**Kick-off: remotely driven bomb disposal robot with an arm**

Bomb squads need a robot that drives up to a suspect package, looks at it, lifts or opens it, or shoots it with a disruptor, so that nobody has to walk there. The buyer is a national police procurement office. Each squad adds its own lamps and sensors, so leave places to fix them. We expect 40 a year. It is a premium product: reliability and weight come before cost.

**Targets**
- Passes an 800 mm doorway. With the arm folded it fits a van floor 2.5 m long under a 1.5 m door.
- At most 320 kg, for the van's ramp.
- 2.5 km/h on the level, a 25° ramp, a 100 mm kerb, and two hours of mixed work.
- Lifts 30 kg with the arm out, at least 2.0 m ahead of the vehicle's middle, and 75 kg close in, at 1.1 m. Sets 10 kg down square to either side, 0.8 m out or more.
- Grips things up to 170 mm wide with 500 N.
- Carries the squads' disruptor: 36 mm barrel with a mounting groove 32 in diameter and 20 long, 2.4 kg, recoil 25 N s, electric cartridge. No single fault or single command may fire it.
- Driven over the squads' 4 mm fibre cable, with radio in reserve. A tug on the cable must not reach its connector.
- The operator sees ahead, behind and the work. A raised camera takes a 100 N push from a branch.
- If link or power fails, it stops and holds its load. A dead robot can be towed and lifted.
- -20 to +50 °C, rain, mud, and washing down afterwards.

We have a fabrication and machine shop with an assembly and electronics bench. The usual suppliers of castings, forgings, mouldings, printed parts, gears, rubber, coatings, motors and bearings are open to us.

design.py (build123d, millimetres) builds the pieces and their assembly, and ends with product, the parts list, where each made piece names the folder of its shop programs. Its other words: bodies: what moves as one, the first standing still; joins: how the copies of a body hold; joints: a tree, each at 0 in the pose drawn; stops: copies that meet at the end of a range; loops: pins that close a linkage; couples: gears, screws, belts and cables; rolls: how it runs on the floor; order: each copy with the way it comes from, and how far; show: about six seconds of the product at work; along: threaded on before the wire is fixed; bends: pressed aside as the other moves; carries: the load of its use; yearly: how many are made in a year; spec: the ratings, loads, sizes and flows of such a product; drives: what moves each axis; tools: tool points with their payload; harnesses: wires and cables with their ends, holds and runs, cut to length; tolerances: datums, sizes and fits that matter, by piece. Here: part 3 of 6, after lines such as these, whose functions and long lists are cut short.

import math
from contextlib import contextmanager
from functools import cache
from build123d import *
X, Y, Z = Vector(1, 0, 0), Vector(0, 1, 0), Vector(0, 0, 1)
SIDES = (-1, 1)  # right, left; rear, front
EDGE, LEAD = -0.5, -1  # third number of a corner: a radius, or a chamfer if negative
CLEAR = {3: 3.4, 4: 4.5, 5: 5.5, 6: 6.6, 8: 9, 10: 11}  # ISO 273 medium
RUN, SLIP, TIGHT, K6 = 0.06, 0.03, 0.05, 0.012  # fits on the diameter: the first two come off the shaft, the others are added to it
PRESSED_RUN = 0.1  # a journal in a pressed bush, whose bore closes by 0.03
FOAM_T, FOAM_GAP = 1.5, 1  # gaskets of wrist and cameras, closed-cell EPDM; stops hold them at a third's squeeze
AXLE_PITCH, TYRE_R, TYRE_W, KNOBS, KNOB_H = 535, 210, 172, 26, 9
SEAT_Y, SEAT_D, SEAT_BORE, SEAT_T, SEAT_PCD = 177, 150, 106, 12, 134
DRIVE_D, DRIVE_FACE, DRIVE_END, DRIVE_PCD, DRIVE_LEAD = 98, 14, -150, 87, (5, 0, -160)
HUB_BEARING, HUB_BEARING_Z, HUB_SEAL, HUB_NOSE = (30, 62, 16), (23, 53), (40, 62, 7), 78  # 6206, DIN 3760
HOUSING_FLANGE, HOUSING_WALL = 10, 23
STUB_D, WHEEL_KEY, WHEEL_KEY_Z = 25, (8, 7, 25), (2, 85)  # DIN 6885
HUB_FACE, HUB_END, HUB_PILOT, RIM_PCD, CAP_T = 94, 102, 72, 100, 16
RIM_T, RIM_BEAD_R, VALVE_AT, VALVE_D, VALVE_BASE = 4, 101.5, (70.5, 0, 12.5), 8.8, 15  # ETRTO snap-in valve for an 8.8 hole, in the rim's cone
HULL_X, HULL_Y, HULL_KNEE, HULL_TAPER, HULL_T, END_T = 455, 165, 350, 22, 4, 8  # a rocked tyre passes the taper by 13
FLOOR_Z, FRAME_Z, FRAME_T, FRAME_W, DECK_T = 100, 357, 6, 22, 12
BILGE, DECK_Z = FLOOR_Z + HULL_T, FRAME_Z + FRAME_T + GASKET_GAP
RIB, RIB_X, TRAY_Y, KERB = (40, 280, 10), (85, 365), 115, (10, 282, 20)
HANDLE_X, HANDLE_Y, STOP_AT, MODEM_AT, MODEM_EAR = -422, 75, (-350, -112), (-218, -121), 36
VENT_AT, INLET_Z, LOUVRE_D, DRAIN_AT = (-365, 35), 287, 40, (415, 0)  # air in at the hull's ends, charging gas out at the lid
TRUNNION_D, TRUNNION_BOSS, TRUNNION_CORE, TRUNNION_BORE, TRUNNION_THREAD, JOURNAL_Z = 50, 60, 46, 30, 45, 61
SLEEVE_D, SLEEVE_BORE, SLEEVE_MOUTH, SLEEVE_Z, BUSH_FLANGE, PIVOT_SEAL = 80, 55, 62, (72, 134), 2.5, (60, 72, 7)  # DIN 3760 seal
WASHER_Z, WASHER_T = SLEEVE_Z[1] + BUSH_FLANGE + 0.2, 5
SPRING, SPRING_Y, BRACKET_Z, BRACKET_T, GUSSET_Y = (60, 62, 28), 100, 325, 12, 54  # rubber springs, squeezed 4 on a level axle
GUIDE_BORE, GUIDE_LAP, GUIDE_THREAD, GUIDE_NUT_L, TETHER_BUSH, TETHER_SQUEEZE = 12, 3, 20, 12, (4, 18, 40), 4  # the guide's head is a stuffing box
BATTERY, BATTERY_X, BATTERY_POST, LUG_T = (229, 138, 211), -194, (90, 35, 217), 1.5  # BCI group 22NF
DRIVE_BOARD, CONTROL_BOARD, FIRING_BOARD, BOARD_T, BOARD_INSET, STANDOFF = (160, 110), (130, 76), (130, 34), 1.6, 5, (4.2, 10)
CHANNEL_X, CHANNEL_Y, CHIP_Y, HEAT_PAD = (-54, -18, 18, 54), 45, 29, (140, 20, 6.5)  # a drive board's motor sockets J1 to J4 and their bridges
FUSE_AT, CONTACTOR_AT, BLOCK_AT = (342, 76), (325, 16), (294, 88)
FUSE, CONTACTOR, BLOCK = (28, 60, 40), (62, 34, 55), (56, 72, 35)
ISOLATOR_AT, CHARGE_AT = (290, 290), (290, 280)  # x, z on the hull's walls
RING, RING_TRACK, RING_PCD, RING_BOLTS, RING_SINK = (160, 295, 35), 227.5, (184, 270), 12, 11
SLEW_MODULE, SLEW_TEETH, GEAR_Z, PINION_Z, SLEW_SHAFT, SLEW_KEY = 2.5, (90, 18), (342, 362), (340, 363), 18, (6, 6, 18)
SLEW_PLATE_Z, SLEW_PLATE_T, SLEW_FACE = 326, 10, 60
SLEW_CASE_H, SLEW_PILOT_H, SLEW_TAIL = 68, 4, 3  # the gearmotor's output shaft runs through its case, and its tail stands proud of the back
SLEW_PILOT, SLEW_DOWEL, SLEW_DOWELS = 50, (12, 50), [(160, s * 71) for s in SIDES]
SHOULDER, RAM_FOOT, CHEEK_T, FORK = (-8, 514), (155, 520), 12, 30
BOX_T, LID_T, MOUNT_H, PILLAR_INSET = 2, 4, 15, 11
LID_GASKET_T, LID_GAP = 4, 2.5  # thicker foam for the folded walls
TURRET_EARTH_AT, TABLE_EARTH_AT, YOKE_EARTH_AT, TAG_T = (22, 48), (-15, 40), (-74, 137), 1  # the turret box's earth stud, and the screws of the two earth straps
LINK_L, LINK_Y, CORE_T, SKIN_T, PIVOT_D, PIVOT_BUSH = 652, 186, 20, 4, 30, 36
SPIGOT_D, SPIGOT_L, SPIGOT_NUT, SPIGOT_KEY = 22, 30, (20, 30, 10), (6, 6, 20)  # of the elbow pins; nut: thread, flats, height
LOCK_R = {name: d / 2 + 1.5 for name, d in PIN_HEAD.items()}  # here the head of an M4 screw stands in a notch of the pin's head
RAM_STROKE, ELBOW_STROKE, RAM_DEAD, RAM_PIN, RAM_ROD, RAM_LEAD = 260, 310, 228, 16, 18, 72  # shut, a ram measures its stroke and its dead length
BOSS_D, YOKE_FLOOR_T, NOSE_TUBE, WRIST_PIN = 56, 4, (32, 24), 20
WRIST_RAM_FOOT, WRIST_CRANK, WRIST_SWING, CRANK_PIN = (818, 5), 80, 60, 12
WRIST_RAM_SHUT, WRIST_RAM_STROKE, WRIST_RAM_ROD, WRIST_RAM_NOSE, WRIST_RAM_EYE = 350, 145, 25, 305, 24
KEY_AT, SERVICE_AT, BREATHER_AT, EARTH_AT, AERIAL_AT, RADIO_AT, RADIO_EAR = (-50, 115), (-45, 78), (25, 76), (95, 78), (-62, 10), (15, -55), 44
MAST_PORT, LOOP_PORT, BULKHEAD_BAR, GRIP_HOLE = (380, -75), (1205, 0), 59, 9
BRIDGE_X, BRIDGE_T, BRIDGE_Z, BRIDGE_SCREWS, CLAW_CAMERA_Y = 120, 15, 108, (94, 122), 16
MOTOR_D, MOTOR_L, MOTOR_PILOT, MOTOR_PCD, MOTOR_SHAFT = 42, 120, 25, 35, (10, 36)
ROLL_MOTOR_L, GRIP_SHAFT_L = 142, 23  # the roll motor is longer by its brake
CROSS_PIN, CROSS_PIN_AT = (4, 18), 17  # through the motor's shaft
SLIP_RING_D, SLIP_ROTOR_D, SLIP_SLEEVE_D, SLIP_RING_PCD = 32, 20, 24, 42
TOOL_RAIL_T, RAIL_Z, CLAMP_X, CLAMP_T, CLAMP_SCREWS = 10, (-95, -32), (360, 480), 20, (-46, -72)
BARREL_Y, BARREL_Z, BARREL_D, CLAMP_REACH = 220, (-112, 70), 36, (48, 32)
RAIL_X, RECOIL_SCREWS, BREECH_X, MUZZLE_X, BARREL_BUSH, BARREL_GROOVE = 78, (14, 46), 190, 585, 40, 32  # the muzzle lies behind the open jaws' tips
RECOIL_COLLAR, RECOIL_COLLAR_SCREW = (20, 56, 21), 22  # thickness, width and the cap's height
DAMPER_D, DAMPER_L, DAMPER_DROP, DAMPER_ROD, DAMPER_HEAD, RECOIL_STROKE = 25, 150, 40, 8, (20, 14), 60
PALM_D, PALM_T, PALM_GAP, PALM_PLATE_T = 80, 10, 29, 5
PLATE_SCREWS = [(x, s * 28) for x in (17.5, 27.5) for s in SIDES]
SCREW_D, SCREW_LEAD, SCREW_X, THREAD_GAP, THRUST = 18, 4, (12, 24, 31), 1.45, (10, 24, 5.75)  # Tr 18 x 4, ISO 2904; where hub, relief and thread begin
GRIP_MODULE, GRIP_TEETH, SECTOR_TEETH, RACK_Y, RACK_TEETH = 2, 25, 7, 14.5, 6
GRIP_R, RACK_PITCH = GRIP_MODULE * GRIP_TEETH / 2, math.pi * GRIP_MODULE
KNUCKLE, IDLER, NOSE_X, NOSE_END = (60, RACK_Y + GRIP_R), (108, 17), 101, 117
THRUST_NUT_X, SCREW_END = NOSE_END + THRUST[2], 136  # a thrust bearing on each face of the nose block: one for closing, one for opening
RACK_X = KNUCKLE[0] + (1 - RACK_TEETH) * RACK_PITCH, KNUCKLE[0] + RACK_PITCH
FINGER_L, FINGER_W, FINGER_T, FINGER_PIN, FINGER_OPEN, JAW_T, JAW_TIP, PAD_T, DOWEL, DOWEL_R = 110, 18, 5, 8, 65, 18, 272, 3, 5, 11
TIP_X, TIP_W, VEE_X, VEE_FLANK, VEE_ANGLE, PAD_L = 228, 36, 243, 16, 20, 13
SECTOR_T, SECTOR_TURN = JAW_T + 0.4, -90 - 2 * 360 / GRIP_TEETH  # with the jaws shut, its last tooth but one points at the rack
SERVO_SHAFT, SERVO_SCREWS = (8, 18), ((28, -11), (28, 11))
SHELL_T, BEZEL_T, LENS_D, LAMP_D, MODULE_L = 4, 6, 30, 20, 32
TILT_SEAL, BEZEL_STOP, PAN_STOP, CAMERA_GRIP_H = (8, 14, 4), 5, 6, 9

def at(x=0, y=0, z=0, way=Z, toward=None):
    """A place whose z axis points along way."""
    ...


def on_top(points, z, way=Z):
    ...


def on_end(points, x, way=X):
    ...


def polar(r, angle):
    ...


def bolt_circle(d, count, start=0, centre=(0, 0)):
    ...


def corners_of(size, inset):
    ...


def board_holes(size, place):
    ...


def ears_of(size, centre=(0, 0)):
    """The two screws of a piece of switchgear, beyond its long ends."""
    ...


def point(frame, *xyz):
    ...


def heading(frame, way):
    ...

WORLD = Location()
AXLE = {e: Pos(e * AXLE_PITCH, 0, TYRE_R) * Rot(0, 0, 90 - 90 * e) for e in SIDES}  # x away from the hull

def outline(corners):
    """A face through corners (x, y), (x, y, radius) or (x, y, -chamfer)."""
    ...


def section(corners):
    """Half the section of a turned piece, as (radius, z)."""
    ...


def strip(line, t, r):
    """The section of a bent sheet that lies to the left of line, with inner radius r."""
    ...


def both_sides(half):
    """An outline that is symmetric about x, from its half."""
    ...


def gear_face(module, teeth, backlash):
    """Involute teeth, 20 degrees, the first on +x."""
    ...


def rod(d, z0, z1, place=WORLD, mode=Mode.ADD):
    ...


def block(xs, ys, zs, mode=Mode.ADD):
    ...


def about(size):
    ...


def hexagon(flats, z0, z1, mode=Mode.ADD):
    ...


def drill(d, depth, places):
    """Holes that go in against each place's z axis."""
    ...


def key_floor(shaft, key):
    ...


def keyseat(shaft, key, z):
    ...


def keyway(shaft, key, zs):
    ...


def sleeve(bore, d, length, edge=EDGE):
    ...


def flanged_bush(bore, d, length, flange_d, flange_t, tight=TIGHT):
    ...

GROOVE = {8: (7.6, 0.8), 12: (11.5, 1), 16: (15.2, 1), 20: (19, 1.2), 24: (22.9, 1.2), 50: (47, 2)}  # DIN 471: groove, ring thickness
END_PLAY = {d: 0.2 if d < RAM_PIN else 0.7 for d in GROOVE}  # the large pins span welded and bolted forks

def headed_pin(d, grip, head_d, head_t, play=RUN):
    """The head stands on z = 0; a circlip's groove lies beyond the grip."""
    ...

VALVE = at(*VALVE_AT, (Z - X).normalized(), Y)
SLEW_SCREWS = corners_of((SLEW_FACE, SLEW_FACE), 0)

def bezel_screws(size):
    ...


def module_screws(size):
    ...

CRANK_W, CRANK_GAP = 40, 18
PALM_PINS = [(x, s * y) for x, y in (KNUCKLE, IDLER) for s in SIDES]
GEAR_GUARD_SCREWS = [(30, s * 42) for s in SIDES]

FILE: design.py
def make_palm_plate():
    with BuildPart() as part:
        extrude(outline(both_sides([(PALM_T + 0.2, 36, 2), *((KNUCKLE[0] + e * 16, KNUCKLE[1] + 21.5, 20) for e in SIDES), (IDLER[0] + 12, IDLER[1] + 8, 10)])), PALM_PLATE_T)
        drill(FINGER_PIN, PALM_PLATE_T, on_top(PALM_PINS, PALM_PLATE_T))
        drill(CLEAR[5], PALM_PLATE_T, on_top(PLATE_SCREWS, PALM_PLATE_T))
        drill(CLEAR[3], PALM_PLATE_T, on_top(GEAR_GUARD_SCREWS, PALM_PLATE_T))
    return part.part


SCREW_ROOT, NUT_BORE, NUT_ROOT = (SCREW_D - SCREW_LEAD) / 2 - 0.25, SCREW_D - SCREW_LEAD, SCREW_D / 2 + 0.25
NUT_T, NUT_W = PALM_GAP - 0.3, 2 * (RACK_Y + GRIP_MODULE)  # the palm plates keep the nut from turning


def thread_groove(root, crest, through, span):
    """Cuts a right-handed trapezoidal groove that crosses +x at z = through."""
    top = crest + math.copysign(0.2, crest - root)
    flare = THREAD_GAP / 2 + abs(top - root) * math.tan(math.radians(15))
    gap = section([(root, -THREAD_GAP / 2), (top, -flare), (top, flare), (root, THREAD_GAP / 2)])
    turn = Solid.sweep(gap, Edge.make_helix(SCREW_LEAD, SCREW_LEAD, root), is_frenet=True)
    for k in range(math.floor((span[0] - flare - through) / SCREW_LEAD), math.ceil((span[1] + flare - through) / SCREW_LEAD)):
        add(Pos(0, 0, through + k * SCREW_LEAD) * turn, mode=Mode.SUBTRACT)


DRIVE_SLOT = CROSS_PIN[0] + 0.1, CROSS_PIN_AT + CROSS_PIN[0] / 2 + 1  # width and end; the cross pin floats in it, so no thrust reaches the motor


def lead_screw_blank():
    (hub, relief, start), r, shoulder, journal = SCREW_X, SCREW_D / 2, NOSE_X - THRUST[2], (THRUST[0] - RUN) / 2
    with BuildPart() as part:
        revolve(section([(0, hub), (r, hub, EDGE), (r, relief), (SCREW_ROOT - 0.1, relief), (SCREW_ROOT - 0.1, start), (r, start), (r, shoulder),
                         (journal, shoulder), (journal, SCREW_END, LEAD), (0, SCREW_END)]))  # its end is threaded M10
        drill(MOTOR_SHAFT[0], GRIP_SHAFT_L + 1 - hub, [at(z=hub, way=-Z)])
    return part.part


def make_lead_screw():  # its lead of 4.5 degrees locks itself
    with BuildPart() as part:
        add(lead_screw_blank())
        block(about(SCREW_D), about(DRIVE_SLOT[0]), (SCREW_X[0], DRIVE_SLOT[1]), Mode.SUBTRACT)
        thread_groove(SCREW_ROOT, SCREW_D / 2, KNUCKLE[0], (SCREW_X[2], NOSE_X - THRUST[2]))
    return part.part


def nut_blank():
    with BuildPart() as part:
        block(about(NUT_T), about(NUT_W), RACK_X)
        rod(NUT_BORE, *RACK_X, mode=Mode.SUBTRACT)
    return part.part

def make_rack_nut():
    depth, lean = 2.25 * GRIP_MODULE, math.tan(math.radians(20))
    foot = RACK_PITCH / 4 + 0.05 - 1.25 * GRIP_MODULE * lean
    with BuildPart() as part:
        add(nut_blank())
        with BuildSketch(Plane.YZ):
            for s in SIDES:
                with Locations(*[(0, RACK_X[0] + k * RACK_PITCH) for k in range(RACK_TEETH + 1)]):
                    add(outline(both_sides([(s * (NUT_W / 2 - depth), foot), (s * NUT_W / 2, foot + depth * lean)])))
        extrude(amount=NUT_T / 2, both=True, mode=Mode.SUBTRACT)
        thread_groove(NUT_ROOT, NUT_BORE / 2, KNUCKLE[0] + SCREW_LEAD / 2, RACK_X)
    return part.part


def sector_blank():
    hub, tip, edge = DOWEL_R + 4.5, GRIP_R + GRIP_MODULE, 180 * SECTOR_TEETH / GRIP_TEETH
    x, y = polar(tip + 1, edge)
    with BuildPart() as part:
        with BuildSketch():
            add(outline(both_sides([(-hub, hub, hub), (hub * x / y, hub, 6.5), (x, y), (tip + 1, y)])))
            Circle(tip, mode=Mode.INTERSECT)
        extrude(amount=SECTOR_T / 2, both=True)
        drill(FINGER_PIN, SECTOR_T, [at(z=SECTOR_T / 2)])
        drill(DOWEL, SECTOR_T, on_top(bolt_circle(2 * DOWEL_R, 2, -SECTOR_TURN), SECTOR_T / 2))
    return part.part


def make_finger_sector():
    with BuildPart() as part:
        add(sector_blank())
        extrude(gear_face(GRIP_MODULE, GRIP_TEETH, 0.1), SECTOR_T, both=True, mode=Mode.INTERSECT)
    return part.part


def make_gear_guard():  # between the palm plates it keeps the grease in and the grit out
    (x, y), lug = KNUCKLE, 36.2
    line = [(x - 28, lug), (x - 10, y + 19), (x + 12, y + 19), (x + 29, y - 1), (NOSE_X, IDLER[1] + 8.3)]
    with BuildPart() as part:
        extrude(strip(line, 2.5, 8), JAW_T / 2, both=True)
        extrude(outline([(PALM_T + 4, lug), line[0], (x - 15, y + 13), (x - 20, y + 16)]), PALM_GAP / 2, both=True)
        drill(2.3, PALM_GAP, on_top(GEAR_GUARD_SCREWS[1:], PALM_GAP / 2))
    return part.part


def finger_link(driven):
    with BuildPart() as part:
        with BuildSketch():
            with Locations((FINGER_L / 2, 0)):
                SlotCenterToCenter(FINGER_L, FINGER_W)
            with Locations((FINGER_L - 38, 0)):
                SlotOverall(44, 6, mode=Mode.SUBTRACT)
            if driven:
                Circle(DOWEL_R + 7)
        extrude(amount=FINGER_T)
        drill(FINGER_PIN, FINGER_T, on_top([(0, 0), (FINGER_L, 0)], FINGER_T))
        if driven:
            drill(DOWEL, FINGER_T, on_top(bolt_circle(2 * DOWEL_R, 2), FINGER_T))
    return part.part


def make_drive_link():
    return finger_link(driven=True)


def make_idler_link():
    return finger_link(driven=False)


def make_nose_block():
    with BuildPart() as part:
        extrude(outline(both_sides([(NOSE_X, IDLER[1] + 8, 2), (NOSE_END, IDLER[1] + 8, 6)])), JAW_T / 2, both=True)
        drill(FINGER_PIN, JAW_T, on_top(PALM_PINS[2:], JAW_T / 2))
        drill(THRUST[0], NOSE_END - NOSE_X, [at(NOSE_X, way=-X)])
    return part.part


JAW_FACE, (VEE_RUN, VEE_DEPTH) = PAD_T + 0.2, polar(VEE_FLANK, VEE_ANGLE)
PADS = [Pos(JAW_TIP - PAD_L / 2, JAW_FACE)] + [Pos(VEE_X, JAW_FACE + VEE_DEPTH) * Rot(0, 0, -e * VEE_ANGLE) * Pos(e * (VEE_FLANK - 1 - PAD_L / 2), 0) for e in SIDES]


def make_jaw():
    (ax, ay), (bx, by) = ((x + FINGER_L, y) for x, y in (KNUCKLE, IDLER))
    vee = [(VEE_X - VEE_RUN, JAW_FACE), (VEE_X, JAW_FACE + VEE_DEPTH, 5), (VEE_X + VEE_RUN, JAW_FACE)]  # a pipe can't swing in it
    with BuildPart() as part:
        extrude(outline([(ax - 10, ay - 7, 8), (bx - 8, JAW_FACE, 10), *vee, (JAW_TIP, JAW_FACE), (JAW_TIP, 11, 4), (bx + 8, by + 12, 40), (ax + 4, ay + 10, 12),
                         (ax - 10, ay + 10, 8)]), TIP_W / 2, both=True)
        for e in SIDES:
            block((ax - 12, TIP_X), (0, ay + 12), (e * JAW_T / 2, e * TIP_W / 2), Mode.SUBTRACT)
        drill(FINGER_PIN, JAW_T, on_top([(ax, ay), (bx, by)], JAW_T / 2))
    return part.part


def make_jaw_pad():
    with BuildPart() as part:
        block(about(PAD_L), (-PAD_T, 0), about(TIP_W))
    return part.part


def make_palm_pin():
    return headed_pin(FINGER_PIN, PALM_GAP + 2 * PALM_PLATE_T, 13, 2)


def make_jaw_pin():
    return headed_pin(FINGER_PIN, SECTOR_T + 2 * FINGER_T, 13, 2)


# Boards
def bare_board(size):
    with BuildPart() as part:
        block(about(size[0]), about(size[1]), (0, BOARD_T))
        drill(3.2, BOARD_T, on_top(corners_of(size, BOARD_INSET), BOARD_T))
    return part.part


def make_drive_board():
    return bare_board(DRIVE_BOARD)


def make_control_board():
    return bare_board(CONTROL_BOARD)


def make_firing_board():
    return bare_board(FIRING_BOARD)


# Standard parts
CAP_HEAD = {3: (5.5, 2.5), 4: (7, 3), 5: (8.5, 4), 6: (10, 5), 8: (13, 6), 10: (16, 8)}  # ISO 4762: head, key
BUTTON_HEAD = {3: (5.7, 2), 4: (7.6, 2.5), 5: (9.5, 3), 6: (10.5, 4), 8: (14, 5), 10: (17.5, 6)}  # ISO 7380: head, key


def make_cap_screw(d, length):
    head, key = CAP_HEAD[d]
    with BuildPart() as part:
        revolve(section([(0, -length), (d / 2, -length, EDGE), (d / 2, 0), (head / 2, 0), (head / 2, d, -d / 12), (0, d)]))
        hexagon(key, 0.45 * d, d, Mode.SUBTRACT)
    return part.part


def make_button_screw(d, length):
    (head, key), h = BUTTON_HEAD[d], 0.55 * d
    with BuildPart() as part:
        with BuildSketch(Plane.XZ):
            with BuildLine():
                Polyline((0.22 * head, h), (0, h), (0, -length), (d / 2 - 0.5, -length), (d / 2, 0.5 - length), (d / 2, 0), (head / 2, 0), (head / 2, 0.15 * h))
                RadiusArc((head / 2, 0.15 * h), (0.22 * head, h), -0.65 * head)
            make_face()
        revolve()
        hexagon(key, 0.35 * h, h, Mode.SUBTRACT)
    return part.part


def make_hex_screw(d, length):
    with BuildPart() as part:
        revolve(section([(0, -length), (d / 2, -length, EDGE), (d / 2, 0), (0, 0)]))
        hexagon(d + 4, 0, 4)
    return part.part


def make_set_screw(d, length):
    with BuildPart() as part:
        revolve(section([(0, -length), (d / 2, -length, EDGE), (d / 2, 0), (0, 0)]))
        hexagon(d / 2, -0.4 * d, 0, Mode.SUBTRACT)
    return part.part


def make_tapping_screw(d, length):
    with BuildPart() as part:
        revolve(section([(0, -length), (d / 2, -length, EDGE), (d / 2, 0), (2.8, 0), (2.8, 2.2, 1.2), (0, 2.2)]))
        for a, b in ((3, 0.7), (0.7, 3)):
            block(about(a), about(b), (1, 2.2), Mode.SUBTRACT)
    return part.part


def make_lock_nut(d):
    flats, h, top = {4: (7, 3.2, 5), 6: (10, 5.2, 7), 10: (16, 8.4, 11.4)}[d]
    with BuildPart() as part:
        hexagon(flats, 0, h)
        rod(0.9 * flats, h, top)
        drill(d, top, [at(z=top)])
    return part.part


PANEL_NUT_T = 4


def make_panel_nut(d):
    with BuildPart() as part:
        hexagon(d + (4 if d < 30 else 6), 0, PANEL_NUT_T)
        drill(d, PANEL_NUT_T, [at(z=PANEL_NUT_T)])
    return part.part


def make_trunnion_nut():
    with BuildPart() as part:
        revolve(section([(TRUNNION_THREAD / 2, 0), (32.5, 0, -3), (32.5, 10), (TRUNNION_THREAD / 2, 10)]))
        with PolarLocations(32.5, 4):
            Box(5, 6, 20, mode=Mode.SUBTRACT)
    return part.part


def make_elbow_nut():
    d, flats, h = SPIGOT_NUT
    with BuildPart() as part:
        hexagon(flats, 0, h)
        drill(d, h, [at(z=h)])
    return part.part


GREASE_NIPPLE_D = 6  # thread, major diameter
GREASE_NIPPLE_DEEP = 5.5  # length of the thread
GREASE_NIPPLE_AF = 7  # hexagon, across flats
GREASE_NIPPLE_BODY = 3  # height of the hexagon
GREASE_NIPPLE_ANGLE = 0  # the head's lean from the thread's axis
GREASE_NIPPLE_Z = 3  # height at which the head's axis leaves the thread's
GREASE_NIPPLE_OUT = 0  # along the head's axis to its foot
GREASE_NIPPLE_HEAD = 6.5  # diameter of the head's bead, which the coupler grips


def make_grease_nipple_nipple():
    lean = math.radians(GREASE_NIPPLE_ANGLE)
    along = (math.sin(lean), 0, math.cos(lean))
    with BuildPart() as nipple:
        Cylinder(GREASE_NIPPLE_D / 2, GREASE_NIPPLE_DEEP, align=(Align.CENTER, Align.CENTER, Align.MAX))
        chamfer(nipple.edges().group_by(Axis.Z)[0], 0.6)
        with BuildSketch():
            RegularPolygon(GREASE_NIPPLE_AF / 2, 6, major_radius=False, rotation=30)  # a flat faces +x
        extrude(amount=GREASE_NIPPLE_BODY)
        with BuildSketch(Plane(origin=(0, 0, GREASE_NIPPLE_Z), x_dir=(along[2], 0, -along[0]), z_dir=(0, -1, 0))):  # half the head
            f = GREASE_NIPPLE_OUT
            Polygon((0, 0), (3, 0), (3, f), (2.45, f + 1.4), (2.45, f + 2.8), (GREASE_NIPPLE_HEAD / 2, f + 3.8), (GREASE_NIPPLE_HEAD / 2, f + 4.9), (1.6, f + 7.5), (0, f + 7.5), align=None)
        revolve(axis=Axis((0, 0, GREASE_NIPPLE_Z), along))
        with Locations(Plane(origin=(0, 0, GREASE_NIPPLE_Z), x_dir=(along[2], 0, -along[0]), z_dir=along).offset(GREASE_NIPPLE_OUT + 7.5)):
            Cylinder(1, 1, mode=Mode.SUBTRACT)
            with Locations((0, 0, -0.9)):
                Sphere(0.9)  # the ball that closes it
        with Locations((0, 0, -GREASE_NIPPLE_DEEP)):
            Cylinder(1.25, GREASE_NIPPLE_DEEP + GREASE_NIPPLE_Z, align=(Align.CENTER, Align.CENTER, Align.MIN), mode=Mode.SUBTRACT)
    return nipple.part


def make_o_ring(bore, cord):
    with BuildPart() as part:
        Torus((bore + cord) / 2, cord / 2)
    return part.part


def make_circlip(d):
    groove, t = GROOVE[d]
    width = 0.9 + d / 9
    with BuildPart() as part:
        rod(groove + 2 * width, 0, t)
        block((0, groove / 2 + 1.5 * width), about(3 * width), (0, t))
        block((0, d), about(width / 2), (0, t), Mode.SUBTRACT)
        drill(groove, t, [at(z=t)])
    return part.part


def make_key(size):
    with BuildPart() as part:
        with BuildSketch():
            SlotOverall(size[2], size[0])
        extrude(amount=size[1])
    return part.part


def make_dowel(d, length):
    with BuildPart() as part:
        revolve(section([(0, 0), (d / 2, 0, EDGE), (d / 2, length, EDGE), (0, length)]))
    return part.part


def make_bearing_ring(size, outer):
    bore, d, width = size
    split = bore + 0.32 * (d - bore)
    return sleeve(split + 0.1, d, width, -0.3) if outer else sleeve(bore, split, width, EDGE)


RACE_T = 1


def make_thrust_race():
    return sleeve(THRUST[0] + 0.2, THRUST[1], RACE_T, 0)


def make_thrust_cage():
    return sleeve(THRUST[0], THRUST[1], THRUST[2] - RACE_T, 0)


def make_trunnion_bush():
    return flanged_bush(TRUNNION_D, SLEEVE_BORE, 22.5, 65, BUSH_FLANGE, tight=0)


def make_shaft_seal(size):
    bore, d, width = size
    with BuildPart() as part:
        revolve(section([(bore / 2, 1), (bore / 2 + 2, 1), (bore / 2 + 3, width - 2), (d / 2 - 2, width - 2), (d / 2 - 2, 0), (d / 2, 0, EDGE), (d / 2, width),
                         (bore / 2 + 1, width), (bore / 2, 2)]))
    return part.part


def make_tilt_seal():
    lip, r, width = TILT_SEAL[0] / 2 - 0.2, TILT_SEAL[1] / 2 + 0.2, TILT_SEAL[2]
    with BuildPart() as part:
        revolve(section([(lip + 0.3, 0), (r, 0, EDGE), (r, width), (r - 1.2, width), (r - 1.4, 1.5), (lip + 1.4, 1.5), (lip + 1, width), (lip, width - 0.5)]))
    return part.part


def make_standoff():
    return sleeve(3, *STANDOFF, 0)


def make_snap_standoff():
    (d, h), neck = STANDOFF, STANDOFF[1] + BOARD_T + 0.1
    with BuildPart() as part:
        revolve(section([(0, 0), (d / 2, 0), (d / 2, h), (1.5, h), (1.5, neck), (1.95, neck + 0.4), (1.1, neck + 2.5), (0, neck + 2.5)]))
        block(about(d), about(1), (h - 5, neck + 2.5), Mode.SUBTRACT)
    return part.part


def make_heat_pad():
    with BuildPart() as part:
        block(about(HEAT_PAD[0]), about(HEAT_PAD[1]), (0, HEAT_PAD[2]))
    return part.part


GLAND_THREAD, GLAND_H = 8, 22
GLANDS = {"Mast gland": (16, 3.6), "Firing gland": (16, 4), "Gland": (16, 7), "Link gland": (16, 9), "Forearm gland": (16, 9.3),
          "Trunk gland": (20, 11)}  # thread, bore of the seal as tightened


def make_gland(d, bore):
    with BuildPart() as part:
        revolve(section([(0, -GLAND_THREAD), (d / 2, -GLAND_THREAD), (d / 2, 0), (d / 2 + 1, 0), (d / 2 + 1, GLAND_H, 3), (0, GLAND_H)]))
        hexagon(d + 4, 0, 4)
        hexagon(d + 4, 8, 17)
        drill(bore, GLAND_H + GLAND_THREAD, [at(z=GLAND_H)])
    return part.part


def make_grommet(hole, wall, bore):
    r = hole / 2
    with BuildPart() as part:
        revolve(section([(bore / 2, -wall - 2, 1), (r + 1, -wall - 2, 1), (r + 1, -wall), (r, -wall), (r, 0), (r + 2.5, 0), (r + 2.5, 2, 1), (bore / 2, 2, 1)]))
    return part.part


def make_tether_bush():
    return sleeve(*TETHER_BUSH)


def make_cord_grip():
    r = GRIP_HOLE / 2 + 0.1
    with BuildPart() as part:
        revolve(section([(1.6, -6, 1), (r, -6, EDGE), (r, 0), (6.5, 0), (6.5, 2, 1), (1.6, 2, 1)]))
    return part.part


CLIP_BORE, CLIP_REACH = 9, 14


def make_cable_clip():
    r = CLIP_BORE / 2 + 2
    with BuildPart() as part:
        rod(2 * r, -6, 6, at(0, CLIP_REACH, r, X))
        block(about(12), (-6, CLIP_REACH), (0, 2))
        rod(CLIP_BORE, -6, 6, at(0, CLIP_REACH, r, X), Mode.SUBTRACT)
        drill(CLEAR[5], 2, [at(z=2)])
    return part.part


TIE_MOUNT_H = 7


def make_tie_mount():
    with BuildPart() as part:
        block(about(20), about(20), (0, 2))
        block(about(12), about(7), (2, TIE_MOUNT_H))
        block(about(6), about(7), (2, TIE_MOUNT_H - 2), Mode.SUBTRACT)
    return part.part


def make_box_mount():
    with BuildPart() as part:
        rod(15, 0, MOUNT_H)
        rod(4, -10, MOUNT_H + 10)
    return part.part


def make_axle_spring():
    d, length, stud = SPRING
    with BuildPart() as part:
        revolve(section([(0, -length), (d / 2, -length, 10), (d / 2, 0), (5, 0), (5, stud), (0, stud)]))
    return part.part


# Bought units
def make_tyre():
    crown, half = TYRE_R - KNOB_H, TYRE_W / 2
    bead = RIM_BEAD_R - 0.4  # it stretches onto its seat
    skin = [(bead, 62), (bead, 72.5, 3.5), (114, 73.5), (122, 80, 10), (158, half + 3, 70), (crown - 5, 68, 30), (crown, 25, 150)]
    lining = [(crown - 7, 25, 100), (crown - 12, 62, 25), (158, half - 5, 60), (118, 66, 10)]
    rows = {0: [[(crown - 3, -13), (TYRE_R, -11), (TYRE_R, 11), (crown - 3, 13)]], 0.5: []}
    for s in SIDES:
        rows[0.5] += [[(crown - 3, s * 17), (TYRE_R - 0.3, s * 19), (TYRE_R - 2, s * 39), (crown - 5, s * 41)],
                      [(crown - 14, s * 65), (crown - 3, s * 70), (crown - 15, s * 82), (crown - 30, s * half), (crown - 30, s * 78)]]
        rows[0] += [[(crown - 5, s * 44), (TYRE_R - 3, s * 46), (TYRE_R - 6, s * 62), (TYRE_R - 11, s * 70), (crown - 12, s * 64)]]
    span = 0.58 * 360 / KNOBS
    knobs = [(Solid.revolve(section(row), span, Axis.Z), shift) for shift, group in rows.items() for row in group]
    with BuildPart() as part:
        flip = lambda corners: [(c[0], -c[1], *c[2:]) for c in corners[::-1]]
        revolve(section(skin + flip(skin) + flip(lining) + lining))
        add([Rot(0, 0, (k + shift) * 360 / KNOBS + 90 - span / 2) * knob for knob, shift in knobs for k in range(KNOBS)], clean=False)
    return part.part


def make_tyre_valve():
    with BuildPart() as part:
        revolve(section([(0, -RIM_T - 4), (VALVE_BASE / 2, -RIM_T - 4, 2), (VALVE_BASE / 2, -RIM_T), (VALVE_D / 2 + 0.2, -RIM_T), (VALVE_D / 2 + 0.2, 0),
                         (VALVE_D / 2 + 1.2, 1), (3, 14), (3, 18), (3.8, 18), (3.8, 27, 1), (0, 27)]))
    return part.part


def make_wheel_gearmotor():
    r, pilot = DRIVE_D / 2, (HUB_BEARING[1] - RUN) / 2
    with BuildPart() as part:  # gearbox, motor, brake and encoder in line
        revolve(section([(0, DRIVE_END), (r - 9, DRIVE_END, -3), (r - 9, -122), (r - 1, -122, -2), (r - 1, -62), (r, -62), (r, DRIVE_FACE, LEAD), (pilot, DRIVE_FACE),
                         (pilot, DRIVE_FACE + 4, EDGE), (22, DRIVE_FACE + 4), (22, -20), (0, -20)]))
        block((-25, DRIVE_LEAD[0]), about(24), (DRIVE_END - 18, DRIVE_END))
        drill(6, 14, on_top(bolt_circle(DRIVE_PCD, 4, 45), DRIVE_FACE))
    return part.part


def make_wheel_gearmotor_output():
    with BuildPart() as part:
        rod(43.9, -19.9, DRIVE_FACE + 4)
        drill(STUB_D, DRIVE_FACE + 4 + 14, [at(z=DRIVE_FACE + 4)])
        keyway(STUB_D, WHEEL_KEY, (-14, DRIVE_FACE + 4))
    return part.part


def make_slewing_outer_ring():
    r, h = RING_TRACK / 2 + 0.1, RING[2]
    with BuildPart() as part:
        revolve(section([(r, 0), (RING[1] / 2, 0, -2), (RING[1] / 2, h, -2), (r, h), (r, h / 2 + 10), (r + 10, h / 2), (r, h / 2 - 10)]))
        drill(CLEAR[10], h, on_top(bolt_circle(RING_PCD[1], RING_BOLTS, 15), h))
        drill(17.5, RING_SINK, on_top(bolt_circle(RING_PCD[1], RING_BOLTS, 15), h))
    return part.part


def make_slewing_inner_ring():
    r, h = RING_TRACK / 2, RING[2]
    with BuildPart() as part:
        revolve(section([(RING[0] / 2, 0, -2), (r, 0), (r, h / 2 - 10), (r + 10, h / 2), (r, h / 2 + 10), (r, h), (RING[0] / 2, h, -2)]))
        drill(CLEAR[10], h, on_top(bolt_circle(RING_PCD[0], RING_BOLTS), h))
    return part.part


SLEW_LEAD = (4, -112, -36)


def make_slew_gearmotor():
    with BuildPart() as part:
        block((-60, 42), about(84), (-SLEW_CASE_H, 0))
        fillet(part.edges().filter_by(Axis.Z), 10)
        rod(SLEW_PILOT - SLIP, 0, SLEW_PILOT_H)
        rod(62, 42, 135, at(-32, 0, SLEW_LEAD[2], -Y))
        rod(14, -12, 0, at(*SLEW_LEAD, X))
        drill(25, SLEW_PILOT_H + SLEW_CASE_H, [at(z=SLEW_PILOT_H)])
        drill(6, 12, on_top(SLEW_SCREWS, 0))
    return part.part


def make_slew_gearmotor_shaft():
    low, high = (z - SLEW_PLATE_Z for z in PINION_Z)
    with BuildPart() as part:
        rod(24.9, -SLEW_CASE_H - SLEW_TAIL, low)
        rod(SLEW_SHAFT + 0.03, low, high - 1)
        keyseat(SLEW_SHAFT, (SLEW_KEY[0] - 0.02, *SLEW_KEY[1:]), (low + high) / 2)  # DIN 6885, P9
    return part.part


def ram_eye(r, width, bore, reach):
    """An eye about y, on a neck that runs along z."""
    rod(2 * r, *about(width), at(way=Y))
    block(about(1.5 * r), about(width), (0, reach))
    rod(bore, *about(width), at(way=Y), Mode.SUBTRACT)


RAM_NUT, NUT_L = 120, 25


def ram_body(s, stroke=RAM_STROKE):
    cap, nose = stroke + 105, stroke + 165
    with BuildPart() as part:
        revolve(section([(0, 55), (33, 55, -4), (33, 90, LEAD), (30, 90), (30, cap), (33, cap, LEAD), (33, cap + 35, -4), (17, cap + 35), (17, nose, -2), (0, nose)]))
        ram_eye(18, FORK - 1, RAM_PIN, 55)
        for spot in bolt_circle(59, 4, 45):  # tie rods
            rod(6, 85, cap + 5, at(*spot))
        rod(11, 80, cap + 15, at(42))  # stroke sensor
        for z in (74, cap + 18):
            block((28, 49), about(16), (z - 9, z + 9))
        rod(14, 25, 40, at(0, 0, RAM_LEAD, Y * s))
        for z in (RAM_LEAD, cap + 17):  # a screw plug in each end cap
            rod(18, 25, 35, at(0, 0, z, -Y * s))
            extrude(at(0, -35 * s, z, Y * s) * outline(bolt_circle(9, 6)), 4, mode=Mode.SUBTRACT)
        rod(30.1, RAM_NUT, RAM_NUT + NUT_L + stroke, mode=Mode.SUBTRACT)
        rod(RAM_ROD + 0.1, RAM_NUT, nose, mode=Mode.SUBTRACT)
    return part.part


def make_right_ram():
    return ram_body(1)


def make_left_ram():
    return ram_body(-1)


def make_elbow_ram():
    return ram_body(-1, ELBOW_STROKE)


def ram_rod(d, length, nut_d, eye_r, eye_w, bore):
    with BuildPart() as part:
        ram_eye(eye_r, eye_w, bore, -eye_r - 30)
        rod(d, -length, -eye_r - 30)
        rod(nut_d, -length, NUT_L - length)
    return part.part


def make_ram_rod(stroke):
    return ram_rod(RAM_ROD, stroke + RAM_DEAD - RAM_NUT, 30, 15, CORE_T - 1, RAM_PIN)


WRIST_RAM_NUT, WRIST_RAM_MOTOR, WRIST_RAM_LEAD = 90, (-14, -45), (0, 32, 70)


def make_wrist_ram():
    """The main rams' ball screw, with the motor beside it and a gear case across both."""
    with BuildPart() as part:
        extrude(Pos(0, 0, 25) * outline([(24, 42, 8), (-24, 42, 8), (-42, -30, 20), (-42, -72, 22), (14, -72, 22), (24, -15, 20)]), WRIST_RAM_LEAD[2] - 25)
        revolve(section([(0, 25), (21, 25), (21, WRIST_RAM_NOSE, -3), (0, WRIST_RAM_NOSE)]))
        rod(50, 25, 195, at(*WRIST_RAM_MOTOR))
        ram_eye(17, WRIST_RAM_EYE, WRIST_PIN, 25)
        rod(30.1, WRIST_RAM_NUT, WRIST_RAM_NUT + NUT_L + WRIST_RAM_STROKE, mode=Mode.SUBTRACT)
        rod(WRIST_RAM_ROD + 0.1, WRIST_RAM_NUT, WRIST_RAM_NOSE, mode=Mode.SUBTRACT)
    return part.part


def make_wrist_ram_rod():
    return ram_rod(WRIST_RAM_ROD, WRIST_RAM_SHUT - WRIST_RAM_NUT, 30, 13, CRANK_GAP - 1, CRANK_PIN)


GRIP_LEAD, ROLL_LEAD = at(6, 0, -MOTOR_L, -Z, Y), at(MOTOR_D / 2, 0, -95, X, Z)


def make_claw_gearmotor(length):
    r, pilot = MOTOR_D / 2, (MOTOR_PILOT - RUN) / 2
    with BuildPart() as part:
        revolve(section([(0, -length), (r, -length, -2), (r, -56), (r - 1, -55), (r, -54), (r, 0, EDGE), (pilot, 0), (pilot, 3, EDGE), (0, 3)]))
        drill(MOTOR_SHAFT[0] + 0.1, 15, [at(z=3)])
        drill(4, 9, on_top(bolt_circle(MOTOR_PCD, 4, 45), 0))
    return part.part


def flatted_shaft(d, length, inside):
    with BuildPart() as part:
        revolve(section([(0, -inside), (d / 2 - 0.01, -inside), (d / 2 - 0.01, length, EDGE), (0, length)]))
        block((d / 2 - 1, d), about(d), (5, length), Mode.SUBTRACT)
    return part.part


def make_claw_gearmotor_shaft(length):
    r = MOTOR_SHAFT[0] / 2 - 0.01
    with BuildPart() as part:
        revolve(section([(0, -11.9), (r, -11.9), (r, length, EDGE), (0, length)]))
        drill(CROSS_PIN[0], MOTOR_SHAFT[0], [at(MOTOR_SHAFT[0] / 2, 0, CROSS_PIN_AT, X)])
    return part.part


SERVO_ENDS = (-14, 40)


def make_servo():
    with BuildPart() as part:
        block(SERVO_ENDS, about(32), (-24, 0))
        fillet(part.edges().filter_by(Axis.Z), 4)
        drill(SERVO_SHAFT[0] + 0.1, 10, [at()])
        drill(3, 8, on_top(SERVO_SCREWS, 0))
    return part.part


def make_servo_shaft():
    return flatted_shaft(*SERVO_SHAFT, 9.9)


SLIP_RING_L, SLIP_FLANGE, SLIP_ROTOR_END = 30, 3, 22


def make_slip_ring():
    with BuildPart() as part:
        rod(SLIP_RING_D, -SLIP_RING_L, 10)
        rod(50, -SLIP_FLANGE, 0)
        drill(12.1, 20, [at(z=10)])
        drill(CLEAR[3], SLIP_FLANGE, on_top(bolt_circle(SLIP_RING_PCD, 2, 90), 0))
    return part.part


def make_slip_ring_rotor():
    with BuildPart() as part:
        revolve(section([(0, -9.9), (6, -9.9), (6, 11), (SLIP_ROTOR_D / 2, 11), (SLIP_ROTOR_D / 2, SLIP_ROTOR_END, EDGE), (0, SLIP_ROTOR_END)]))
    return part.part


def make_slip_ring_sleeve():
    return sleeve(SLIP_ROTOR_D - 0.5, SLIP_SLEEVE_D + 0.5, 10)


def make_camera_module(size):
    with BuildPart() as part:
        block((-12, 0), about(2 * size[3] + LAMP_D + 2), about(26))
        block((-8, 0), about(2 * size[3] - 6), about(42))
        block((-MODULE_L, 0), about(36), about(36))
        rod(LENS_D, 0, BEZEL_T - 2, at(way=X))
        for s in SIDES:
            rod(LAMP_D, 0, BEZEL_T - 2, at(0, s * size[3], 0, X))
        drill(3, 7.5, on_end(module_screws(size), 0))
    return part.part


def make_claw_camera():
    with BuildPart() as part:
        block((0, 68), about(50), about(48))
        fillet(part.edges().filter_by(Axis.X), 8)
        rod(40, 68, 82, at(way=X))
        drill(32, 5, [at(82, way=X)])
        drill(4, 8, on_end([(s * CLAW_CAMERA_Y, 0) for s in SIDES], 0, -X))
    return part.part


def make_battery():
    x, y, z = BATTERY_POST
    with BuildPart() as part:
        block(about(BATTERY[0]), about(BATTERY[1]), (0, BATTERY[2]))
        fillet(part.edges().filter_by(Axis.Z), 6)
        for e in SIDES:
            rod(16, BATTERY[2], z, at(e * x, y))
        drill(6, 14, on_top([(e * x, y) for e in SIDES], z))
    return part.part


FUSE_OUT = (24, 40, -6)


def make_main_fuse():
    """Its tongue lies under the screw of the plus post, and its body beside the battery."""
    x, y, z = FUSE_OUT
    with BuildPart() as part:
        block((x - 44, x), (y - 12, y + 12), (z - 14, z + 14))
        chamfer(part.edges().filter_by(Axis.X), 2)
        block(about(16), (-8, y), (0, LUG_T))
        drill(CLEAR[6], LUG_T, [at(z=LUG_T)])
    return part.part


def make_post_cap():
    """It grips the screw's head; the lead leaves along x."""
    with BuildPart() as part:
        revolve(section([(12, -5), (14, -5), (14, 8, 4), (0, 8), (0, LUG_T), (12, LUG_T)]))
        hexagon(9.8, LUG_T, LUG_T + 4, Mode.SUBTRACT)
        block((7, 14), about(17), (-5, 8), Mode.SUBTRACT)
    return part.part


FOOT_T = 4


def make_switchgear(size):
    """A moulded body on a foot with two ears; its terminals open upward."""
    with BuildPart() as part:
        block(about(size[0]), about(size[1]), (0, size[2]))
        chamfer(part.edges().group_by(Axis.Z)[-1], 2)
        block(*(about(v + 20 if v == max(size[:2]) else 14) for v in size[:2]), (0, FOOT_T))
        drill(CLEAR[4], FOOT_T, on_top(ears_of(size), FOOT_T))
    return part.part


def panel_unit(thread, behind, head):
    """A unit for one panel hole: head is its outline in front of the panel."""
    with BuildPart() as part:
        revolve(section([(0, -behind), (thread / 2, -behind, EDGE), (thread / 2, 0), *head, (0, head[-1][1])]))
    return part.part


PANEL = {"Stop button": (22, 45), "Isolator": (22, 40), "Charge socket": (22, 22), "Arming switch": (22, 35), "Service socket": (16, 14),
         "Breather": (16, 9), "Vent plug": (16, 12), "Beacon": (16, 12), "Aerial": (16, 12), "Louvre": (LOUVRE_D, 14), "Drain plug": (16, 6),
         "Earth post": (16, 9), "Earth stud": (16, 9), "Release socket": (16, 14)}  # thread, length behind the panel's face


def make_stop_button():
    return panel_unit(*PANEL["Stop button"], [(15, 0), (15, 12), (10, 12), (10, 20), (20, 20), (20, 33, 7)])


def make_isolator():
    with BuildPart() as part:
        add(panel_unit(*PANEL["Isolator"], [(22, 0), (22, 7, 2)]))
        block(about(9), about(38), (7, 20))
    return part.part


def make_charge_socket():
    return panel_unit(*PANEL["Charge socket"], [(16, 0), (16, 3), (13, 3), (13, 7), (15, 7), (15, 19, 2)])


def make_arming_switch():
    with BuildPart() as part:
        add(panel_unit(*PANEL["Arming switch"], [(14.5, 0), (14.5, 9, LEAD), (9, 9), (9, 16, LEAD)]))
        block(about(18), about(2.5), (16, 32))
    return part.part


def make_service_socket():
    return panel_unit(*PANEL["Service socket"], [(12, 0), (12, 4), (9, 4), (9, 8), (11, 8), (11, 22, 2)])


def make_breather():
    return panel_unit(*PANEL["Breather"], [(11, 0), (11, 5), (16, 5), (16, 60, 3)])


def make_vent_plug():
    return panel_unit(*PANEL["Vent plug"], [(10.5, 0), (10.5, 8, 2)])


def make_louvre():
    with BuildPart() as part:
        add(panel_unit(*PANEL["Louvre"], [(24, 0), (24, 3), (19, 3), (19, 12), (25, 12), (25, 15, 2)]))
        rod(LOUVRE_D - 6, -PANEL["Louvre"][1], 12, mode=Mode.SUBTRACT)
        with Locations((0, 0, 7.5)), PolarLocations(18, 6):
            Box(8, 15, 9, mode=Mode.SUBTRACT)
    return part.part


def make_drain_plug():
    with BuildPart() as part:
        add(panel_unit(*PANEL["Drain plug"], [(11, 0), (11, 3, LEAD)]))
        hexagon(8, -3, 3, Mode.SUBTRACT)
    return part.part


EARTH_FLANGE, EARTH_STUD_L = 4, 9


def make_earth_stud():
    """An M6 stud at each end; the nuts stand on one ring tag outside and on two inside."""
    inner = -PANEL["Earth stud"][1]
    with BuildPart() as part:
        add(panel_unit(*PANEL["Earth stud"], [(13, 0), (13, EARTH_FLANGE, LEAD)]))
        rod(6, inner - EARTH_STUD_L, EARTH_FLANGE + EARTH_STUD_L)
        for z in (inner - 2 * TAG_T - 5, EARTH_FLANGE + TAG_T):
            hexagon(10, z, z + 5)
    return part.part


def make_earth_post():
    with BuildPart() as part:
        add(make_earth_stud())
        revolve(section([(0, 10), (6, 10), (6, 14), (13, 14, LEAD), (13, 30, 3), (0, 30)]))
    return part.part


def make_beacon():
    return panel_unit(*PANEL["Beacon"], [(17, 0), (17, 20), (14, 21), (14, 24), (18, 25), (18, 46, 6)])


def make_aerial():
    return panel_unit(*PANEL["Aerial"], [(17, 0), (17, 6), (8, 22), (6, 50), (3.5, 56), (3, 388), (4.5, 390), (4.5, 400, 2)])


def radio_case(size, ear):
    with BuildPart() as part:
        block(about(size[0]), about(size[1]), (0, size[2]))
        fillet(part.edges().filter_by(Axis.Z) + part.edges().group_by(Axis.Z)[-1], 5)
        block(about(2 * ear + 12), about(14), (0, FOOT_T))
        drill(CLEAR[4], FOOT_T, on_top(bolt_circle(2 * ear, 2), FOOT_T))
    return part.part


MODEM, RADIO = (60, 36, 28), (76, 64, 24)


def make_fibre_modem():
    return radio_case(MODEM, MODEM_EAR)


def make_radio():
    return radio_case(RADIO, RADIO_EAR)


def make_lifting_handle():
    with BuildPart() as part:
        with BuildLine(Plane.YZ):
            FilletPolyline((-HANDLE_Y, 0), (-HANDLE_Y, 33), (HANDLE_Y, 33), (HANDLE_Y, 0), radius=17)
        with BuildSketch():
            with Locations((0, -HANDLE_Y)):
                Circle(8)
        sweep()
        drill(8, 15, on_top([(0, s * HANDLE_Y) for s in SIDES], 0, -Z))
    return part.part

COLLAR_X = CLAMP_X[1] - CLAMP_T / 2 - RECOIL_COLLAR[0], CLAMP_X[1] - CLAMP_T / 2  # run out, the collar rests on the front clamp


def make_disruptor():
    r, breech, groove, (rear, front) = BARREL_D / 2, BREECH_X + 48, BARREL_GROOVE / 2, COLLAR_X
    with BuildPart() as part:
        revolve(section([(0, BREECH_X), (22, BREECH_X, -4), (22, breech), (r, breech), (r, rear - 0.1), (groove, rear - 0.1), (groove, front), (r, front),
                         (r, MUZZLE_X - 25), (13, MUZZLE_X), (9, MUZZLE_X), (9, MUZZLE_X - 40), (0, MUZZLE_X - 40)]))
    return part.part


def make_barrel_bush():
    return sleeve(BARREL_D + PRESSED_RUN, BARREL_BUSH + TIGHT, CLAMP_T)


def make_recoil_damper():
    with BuildPart() as part:
        revolve(section([(0, -DAMPER_L), (DAMPER_D / 2, -DAMPER_L, LEAD), (DAMPER_D / 2, 0, LEAD), (0, 0)]))
        hexagon(19, -DAMPER_L - 8, -DAMPER_L)
        drill(DAMPER_ROD + 0.1, RECOIL_STROKE + 22, [at()])
    return part.part


def make_recoil_damper_rod():
    top = RECOIL_STROKE + DAMPER_HEAD[1]
    with BuildPart() as part:
        rod(DAMPER_ROD, -20, RECOIL_STROKE)
        rod(DAMPER_HEAD[0], RECOIL_STROKE, top)
        drill(6, 12, [at(z=top)])
    return part.part


KNOB_STUD, LEVER_STUD = 50, 24


def make_clamp_knob():
    with BuildPart() as part:
        revolve(section([(0, -KNOB_STUD), (3, -KNOB_STUD), (3, 0), (7, 0), (7, 9), (17, 12), (17, 24, 3), (0, 24)]))
        drill(9, 16, on_top(bolt_circle(37, 6), 24))
    return part.part


def make_clamp_lever():
    with BuildPart() as part:
        revolve(section([(0, -LEVER_STUD), (4, -LEVER_STUD), (4, 0), (11, 0), (11, 24, 3), (0, 24)]))
        rod(10, 0, 100, at(0, 0, 14, X))
        with Locations((105, 0, 14)):
            Sphere(12.5)
    return part.part


# Where each copy stands, what it moves with, and the order in which it is fitted
# Fixing screws take thread locker, which seals those that pass the skin; hub housings, slewing ring, roll housing and the wrist's end walls sit on sealant; neither is a join
AT, BODIES, JOINS, OPEN = {}, {"hull": []}, [], [[]]


def new_copy(piece, body, place):
    AT.setdefault(piece, []).append(place)
    BODIES.setdefault(body, []).append(f"{piece}-{len(AT[piece])}")
    return BODIES[body][-1]


def step(names, place, moves):
    """moves: straight moves in the place's own axes, from the place outward."""
    path = [[round(v, 4) + 0.0 for v in heading(place, m)] for m in moves or [Z * 60]]
    way = {"path": path} if len(path) > 1 else {"from": [round(v, 6) for v in Vector(path[0]).normalized()], "travel": round(Vector(path[0]).length)}
    OPEN[-1].append({"put": names, **way})


def fit(piece, body, place, *moves, **joins):
    """One copy; a keyword names a join, and the copies that it joins."""
    name = new_copy(piece, body, place)
    step([name], place, moves)
    JOINS.extend([name, other, kind] for kind, others in joins.items() for other in ([others] if isinstance(others, str) else others))
    return name


def fit_all(piece, body, places, *moves, **joins):
    """Copies that come the same way go in together."""
    start = len(OPEN[-1])
    names = [fit(piece, body, place, *moves, **joins) for place in places]
    merged = {}
    for s in OPEN[-1][start:]:
        merged.setdefault(str({**s, "put": 0}), {**s, "put": []})["put"] += s["put"]
    OPEN[-1][start:] = merged.values()
    return names


def fit_unit(parts, *moves):
    names = [new_copy(*part) for part in parts]
    step(names, parts[0][2], moves)
    return names


def screws(kind, d, length, body, places, *way_out):
    return fit_all(f"{kind} screw {'M' * (kind != 'Tapping')}{d}x{length}", body, places, Z * (length + 5), *way_out)


def within(frame, places):
    return [frame * place for place in places]


@contextmanager
def group(name, place, *moves):
    OPEN.append([])
    yield
    steps = OPEN.pop()
    OPEN[-1].append({"group": name, "steps": steps})
    step(["@" + name], place, moves)


def last(piece):
    return f"{piece}-{len(AT[piece])}"


def fit_bearing(name, fixed, turning, place, move, housing):
    outer, inner = fit_unit([(name + " outer ring", fixed, place), (name + " inner ring", turning, place)], move)
    JOINS.append([outer, housing, "press"])
    return inner


def fit_pin(piece, d, grip, body, place, *moves):
    name = fit(piece, body, place, *(moves or [Z * (grip + 15)]))
    fit(f"Circlip {d}", body, place * at(z=-grip - END_PLAY[d] - 0.05, way=-Z), Z * 4, snap=name)


def fit_locked_pin(piece, d, grip, body, place, *moves, screw=5):
    """The place's x axis points at the lock screw."""
    fit_pin(piece, d, grip, body, place, *moves)
    screws("Cap", 4, screw, body, [place * Pos(LOCK_R[piece], 0, 0)], *moves[1:])


def fit_panel(piece, d, wall, body, place, *way_out):
    name = fit(piece, body, place, Z * 50)
    fit(f"Panel nut M{d}", body, place * at(z=-wall, way=-Z), Z * (PANEL.get(piece, (d, GLAND_THREAD))[1] - wall + 2), *way_out)
    return name


def fit_board(piece, size, spot, body, frame, sheet, reach=-math.inf):
    """Behind x = reach no driver gets at the board, and it snaps on."""
    holes = board_holes(size, spot)
    screwed = [p for p in holes if p[0] > reach]
    fit_all("Standoff", body, within(frame, on_top(screwed, 0)), -Z * 15, press=sheet)
    snaps = fit_all("Snap standoff", body, within(frame, on_top([p for p in holes if p not in screwed], 0)), -Z * 20, press=sheet)
    fit(piece, body, frame * Pos(*spot[:2], STANDOFF[1]) * Rot(0, 0, spot[2]), Z * 160, snap=snaps)
    screws("Button", 3, 8, body, within(frame, on_top(screwed, STANDOFF[1] + BOARD_T)))


def fit_camera_front(name, size, body, face):
    fit(name + " gasket", body, face * Pos(-FOAM_GAP, 0, 0), X * 20)
    with group(f"{name.lower()} front {len(AT.get(name + ' bezel', [])) + 1}", face, X * 60):
        fit(name + " bezel", body, face)
        fit(name + " module", body, face, -X * 40)
        screws("Button", 3, 12, body, within(face, on_end(module_screws(size), BEZEL_T)))
    screws("Tapping", 2.9, 16, body, within(face, on_end(bezel_screws(size), BEZEL_T)))


def fit_lid(name, body, place):
    fit(name + " lid gasket", body, place * Pos(0, 0, -LID_GASKET_T), -Z * 30, glue=fit(name + " lid", body, place))


END, HAND = {-1: "rear", 0: "middle", 1: "front"}, {-1: "right", 1: "left"}
CARRIER = {-1: "rear axle", 0: "hull", 1: "front axle"}
SEAT = {(e, s): AXLE.get(e, Pos(0, 0, TYRE_R) * Rot(0, 0, 180)) * at(0, s * (e or -1) * SEAT_Y, 0, Y * s * (e or -1), -X) for e in (-1, 1, 0) for s in SIDES}
WHEEL = {(e, s): f"{END[e]} {HAND[s]} wheel" for e, s in SEAT}


def fit_wheel_drive(e, s):
    seat, fixed, wheel = SEAT[e, s], CARRIER[e], WHEEL[e, s]
    with group(wheel + " drive", seat, Z * 220):
        housing = fit("Hub housing", fixed, seat)
        inner = fit_bearing("Hub bearing", fixed, wheel, seat * Pos(0, 0, HUB_BEARING_Z[0]), -Z * 60, housing)
        shaft = fit("Stub shaft", wheel, seat, -Z * 130, press=inner)
        fit("Bearing spacer", wheel, seat * Pos(0, 0, HUB_BEARING_Z[0] + HUB_BEARING[2]), Z * 80)
        JOINS.append([fit_bearing("Hub bearing", fixed, wheel, seat * Pos(0, 0, HUB_BEARING_Z[1]), Z * 70, housing), shaft, "press"])
        for z, out in zip(WHEEL_KEY_Z, SIDES):
            fit("Wheel key", wheel, seat * at(key_floor(STUB_D, WHEEL_KEY), 0, z, X, Z), Z * 6, X * 50 * out, press=shaft)
        fit("Hub seal", fixed, seat * Pos(0, 0, HUB_NOSE - HUB_SEAL[2]), press=housing)
        fit_unit([("Wheel gearmotor", fixed, seat), ("Wheel gearmotor output", wheel, seat)], -Z * 60)
        screws("Cap", 6, 20, fixed, within(seat, on_top(bolt_circle(DRIVE_PCD, 4, 45), HOUSING_WALL)))
        fit("Hub", wheel, seat)
    screws("Cap", 8, 20, fixed, within(seat, on_top(bolt_circle(SEAT_PCD, 6), HOUSING_FLANGE)))


def fit_wheel(e, s):
    seat, wheel = SEAT[e, s], WHEEL[e, s]
    middle = seat * Pos(0, 0, HUB_FACE + RIM_T)
    with group(wheel, middle, Z * 200):
        inner = fit("Inner rim", wheel, middle * Rot(180, 0, 0), -Z * 120)
        outer = fit("Outer rim", wheel, middle, Z * 120, weld=inner)  # airtight, round the foot of the well
        fit("Tyre valve", wheel, middle * VALVE, press=outer)
        fit("Tyre", wheel, middle, Z * 200, press=[inner, outer])
    screws("Button", 10, 20, wheel, within(middle, on_top(bolt_circle(RIM_PCD, 4, 45), RIM_T)))
    fit("Hub cap", wheel, seat * Pos(0, 0, HUB_END), Z * 100)
    screws("Button", 10, 35, wheel, [seat * Pos(0, 0, HUB_END + CAP_T)])


def weld_hull():
    floor = fit("Hull floor", "hull", Pos(0, 0, FLOOR_Z))  # TIG, under argon
    fit_all("Floor rib", "hull", [Pos(x, 0, BILGE) for x in RIB_X], weld=floor)
    kerbs = [Pos(e * (KERB[1] + KERB[0]) / 2, 0) for e in SIDES] + [at(y=s * ((BATTERY[0] + KERB[0]) / 2 + 1.5), toward=Y) for s in SIDES]
    for place in within(Pos(BATTERY_X, 0, BILGE), kerbs):
        fit("Battery kerb", "hull", place, weld=floor)
    walls = [fit(HAND[s].title() + " wall", "hull", WORLD, Z * 300, weld=floor) for s in SIDES]
    for e in SIDES:
        end = fit("Hull end", "hull", Rot(0, 0, 90 - 90 * e), X * 60, weld=[floor] + walls)
        fit("Pivot sleeve", "hull", AXLE[e] * at(way=-X), -Z * 80, weld=end)
        bracket = fit("Stop bracket", "hull", AXLE[e] * Pos(0, 0, BRACKET_Z - TYRE_R), X * 60, weld=end)
        fit_all("Stop gusset", "hull", [AXLE[e] * Pos(0, s * GUSSET_Y, 0) for s in SIDES], X * 120, weld=[end, bracket])
    for s, wall in zip(SIDES, walls):
        fit("Drive seat", "hull", SEAT[0, s], weld=wall)
    fit("Deck frame", "hull", Pos(0, 0, FRAME_Z), weld=walls + ["Hull end-1", "Hull end-2"])


def fit_axle(e):
    body, pivot, housing = CARRIER[e], AXLE[e] * at(way=-X), f"Pivot sleeve-{1 + (e > 0)}"
    fit_all("Trunnion bush", "hull", [pivot * at(z=z, way=Z * k) for z, k in zip(SLEEVE_Z, (1, -1))], -Z * 45, press=housing)
    fit("Pivot seal", "hull", pivot * at(z=SLEEVE_MOUTH + PIVOT_SEAL[2], way=-Z), Z * 20, press=housing)
    fit_panel("Louvre", LOUVRE_D, END_T, "hull", at(e * HULL_X, 0, INLET_Z, X * e), Z * 40, -Y * 120 * e)
    fit("Louvre baffle", "hull", at(e * (HULL_X - END_T), 0, INLET_Z, -X * e, Z), Z * 30, X * 150, glue=f"Hull end-{1 + (e > 0)}")  # open below
    springs = within(AXLE[e], on_top([(0, s * SPRING_Y) for s in SIDES], BRACKET_Z - TYRE_R))
    fit_all("Axle spring", "hull", springs, -Z * 40)
    fit_all("Lock nut M10", "hull", [place * Pos(0, 0, BRACKET_T) for place in springs])
    with group(body, AXLE[e], X * 200):
        tube = fit("Axle tube", body, AXLE[e])
        fit_all("Drive seat", body, [SEAT[e, s] for s in SIDES], weld=tube)
        trunnion = fit("Trunnion", body, pivot, weld=tube)
        fit("Tow lug", body, AXLE[e], (X + Z) * 40, weld=tube)
        fit("Journal sleeve", body, pivot, Z * 110, press=trunnion)
        for s in SIDES:
            fit_wheel_drive(e, s)
    fit("Thrust washer", body, pivot * Pos(0, 0, WASHER_Z), Z * 30)
    fit("Trunnion nut", body, pivot * Pos(0, 0, WASHER_Z + WASHER_T), Z * 30)


BATTERY_PLACE = {e: Pos(BATTERY_X + e * (BATTERY[1] / 2 + 1), 0, BILGE) * Rot(0, 0, 90 * e) for e in SIDES}
SWITCHGEAR = {"Charge fuse": (FUSE, FUSE_AT), "Contactor": (CONTACTOR, CONTACTOR_AT), "Distribution block": (BLOCK, BLOCK_AT)}
POSTS = {(e, pole): at(*point(BATTERY_PLACE[e], -pole * BATTERY_POST[0], *BATTERY_POST[1:]), toward=way)  # x is the way the lead leaves
         for e, pole, way in ((1, -1, X), (1, 1, -Y), (-1, -1, -Y), (-1, 1, Y))}
MAIN_FUSE = Pos(POSTS[-1, 1].position)
ISOLATOR, CHARGE = at(ISOLATOR_AT[0], HULL_Y, ISOLATOR_AT[1], Y), at(CHARGE_AT[0], -HULL_Y, CHARGE_AT[1], -Y)


def close_posts(e):
    for place in (POSTS[e, pole] for pole in SIDES):
        fit("Post cap", "hull", place, Z * 30, press=screws("Hex", 6, 12, "hull", [place * Pos(0, 0, LUG_T)]))
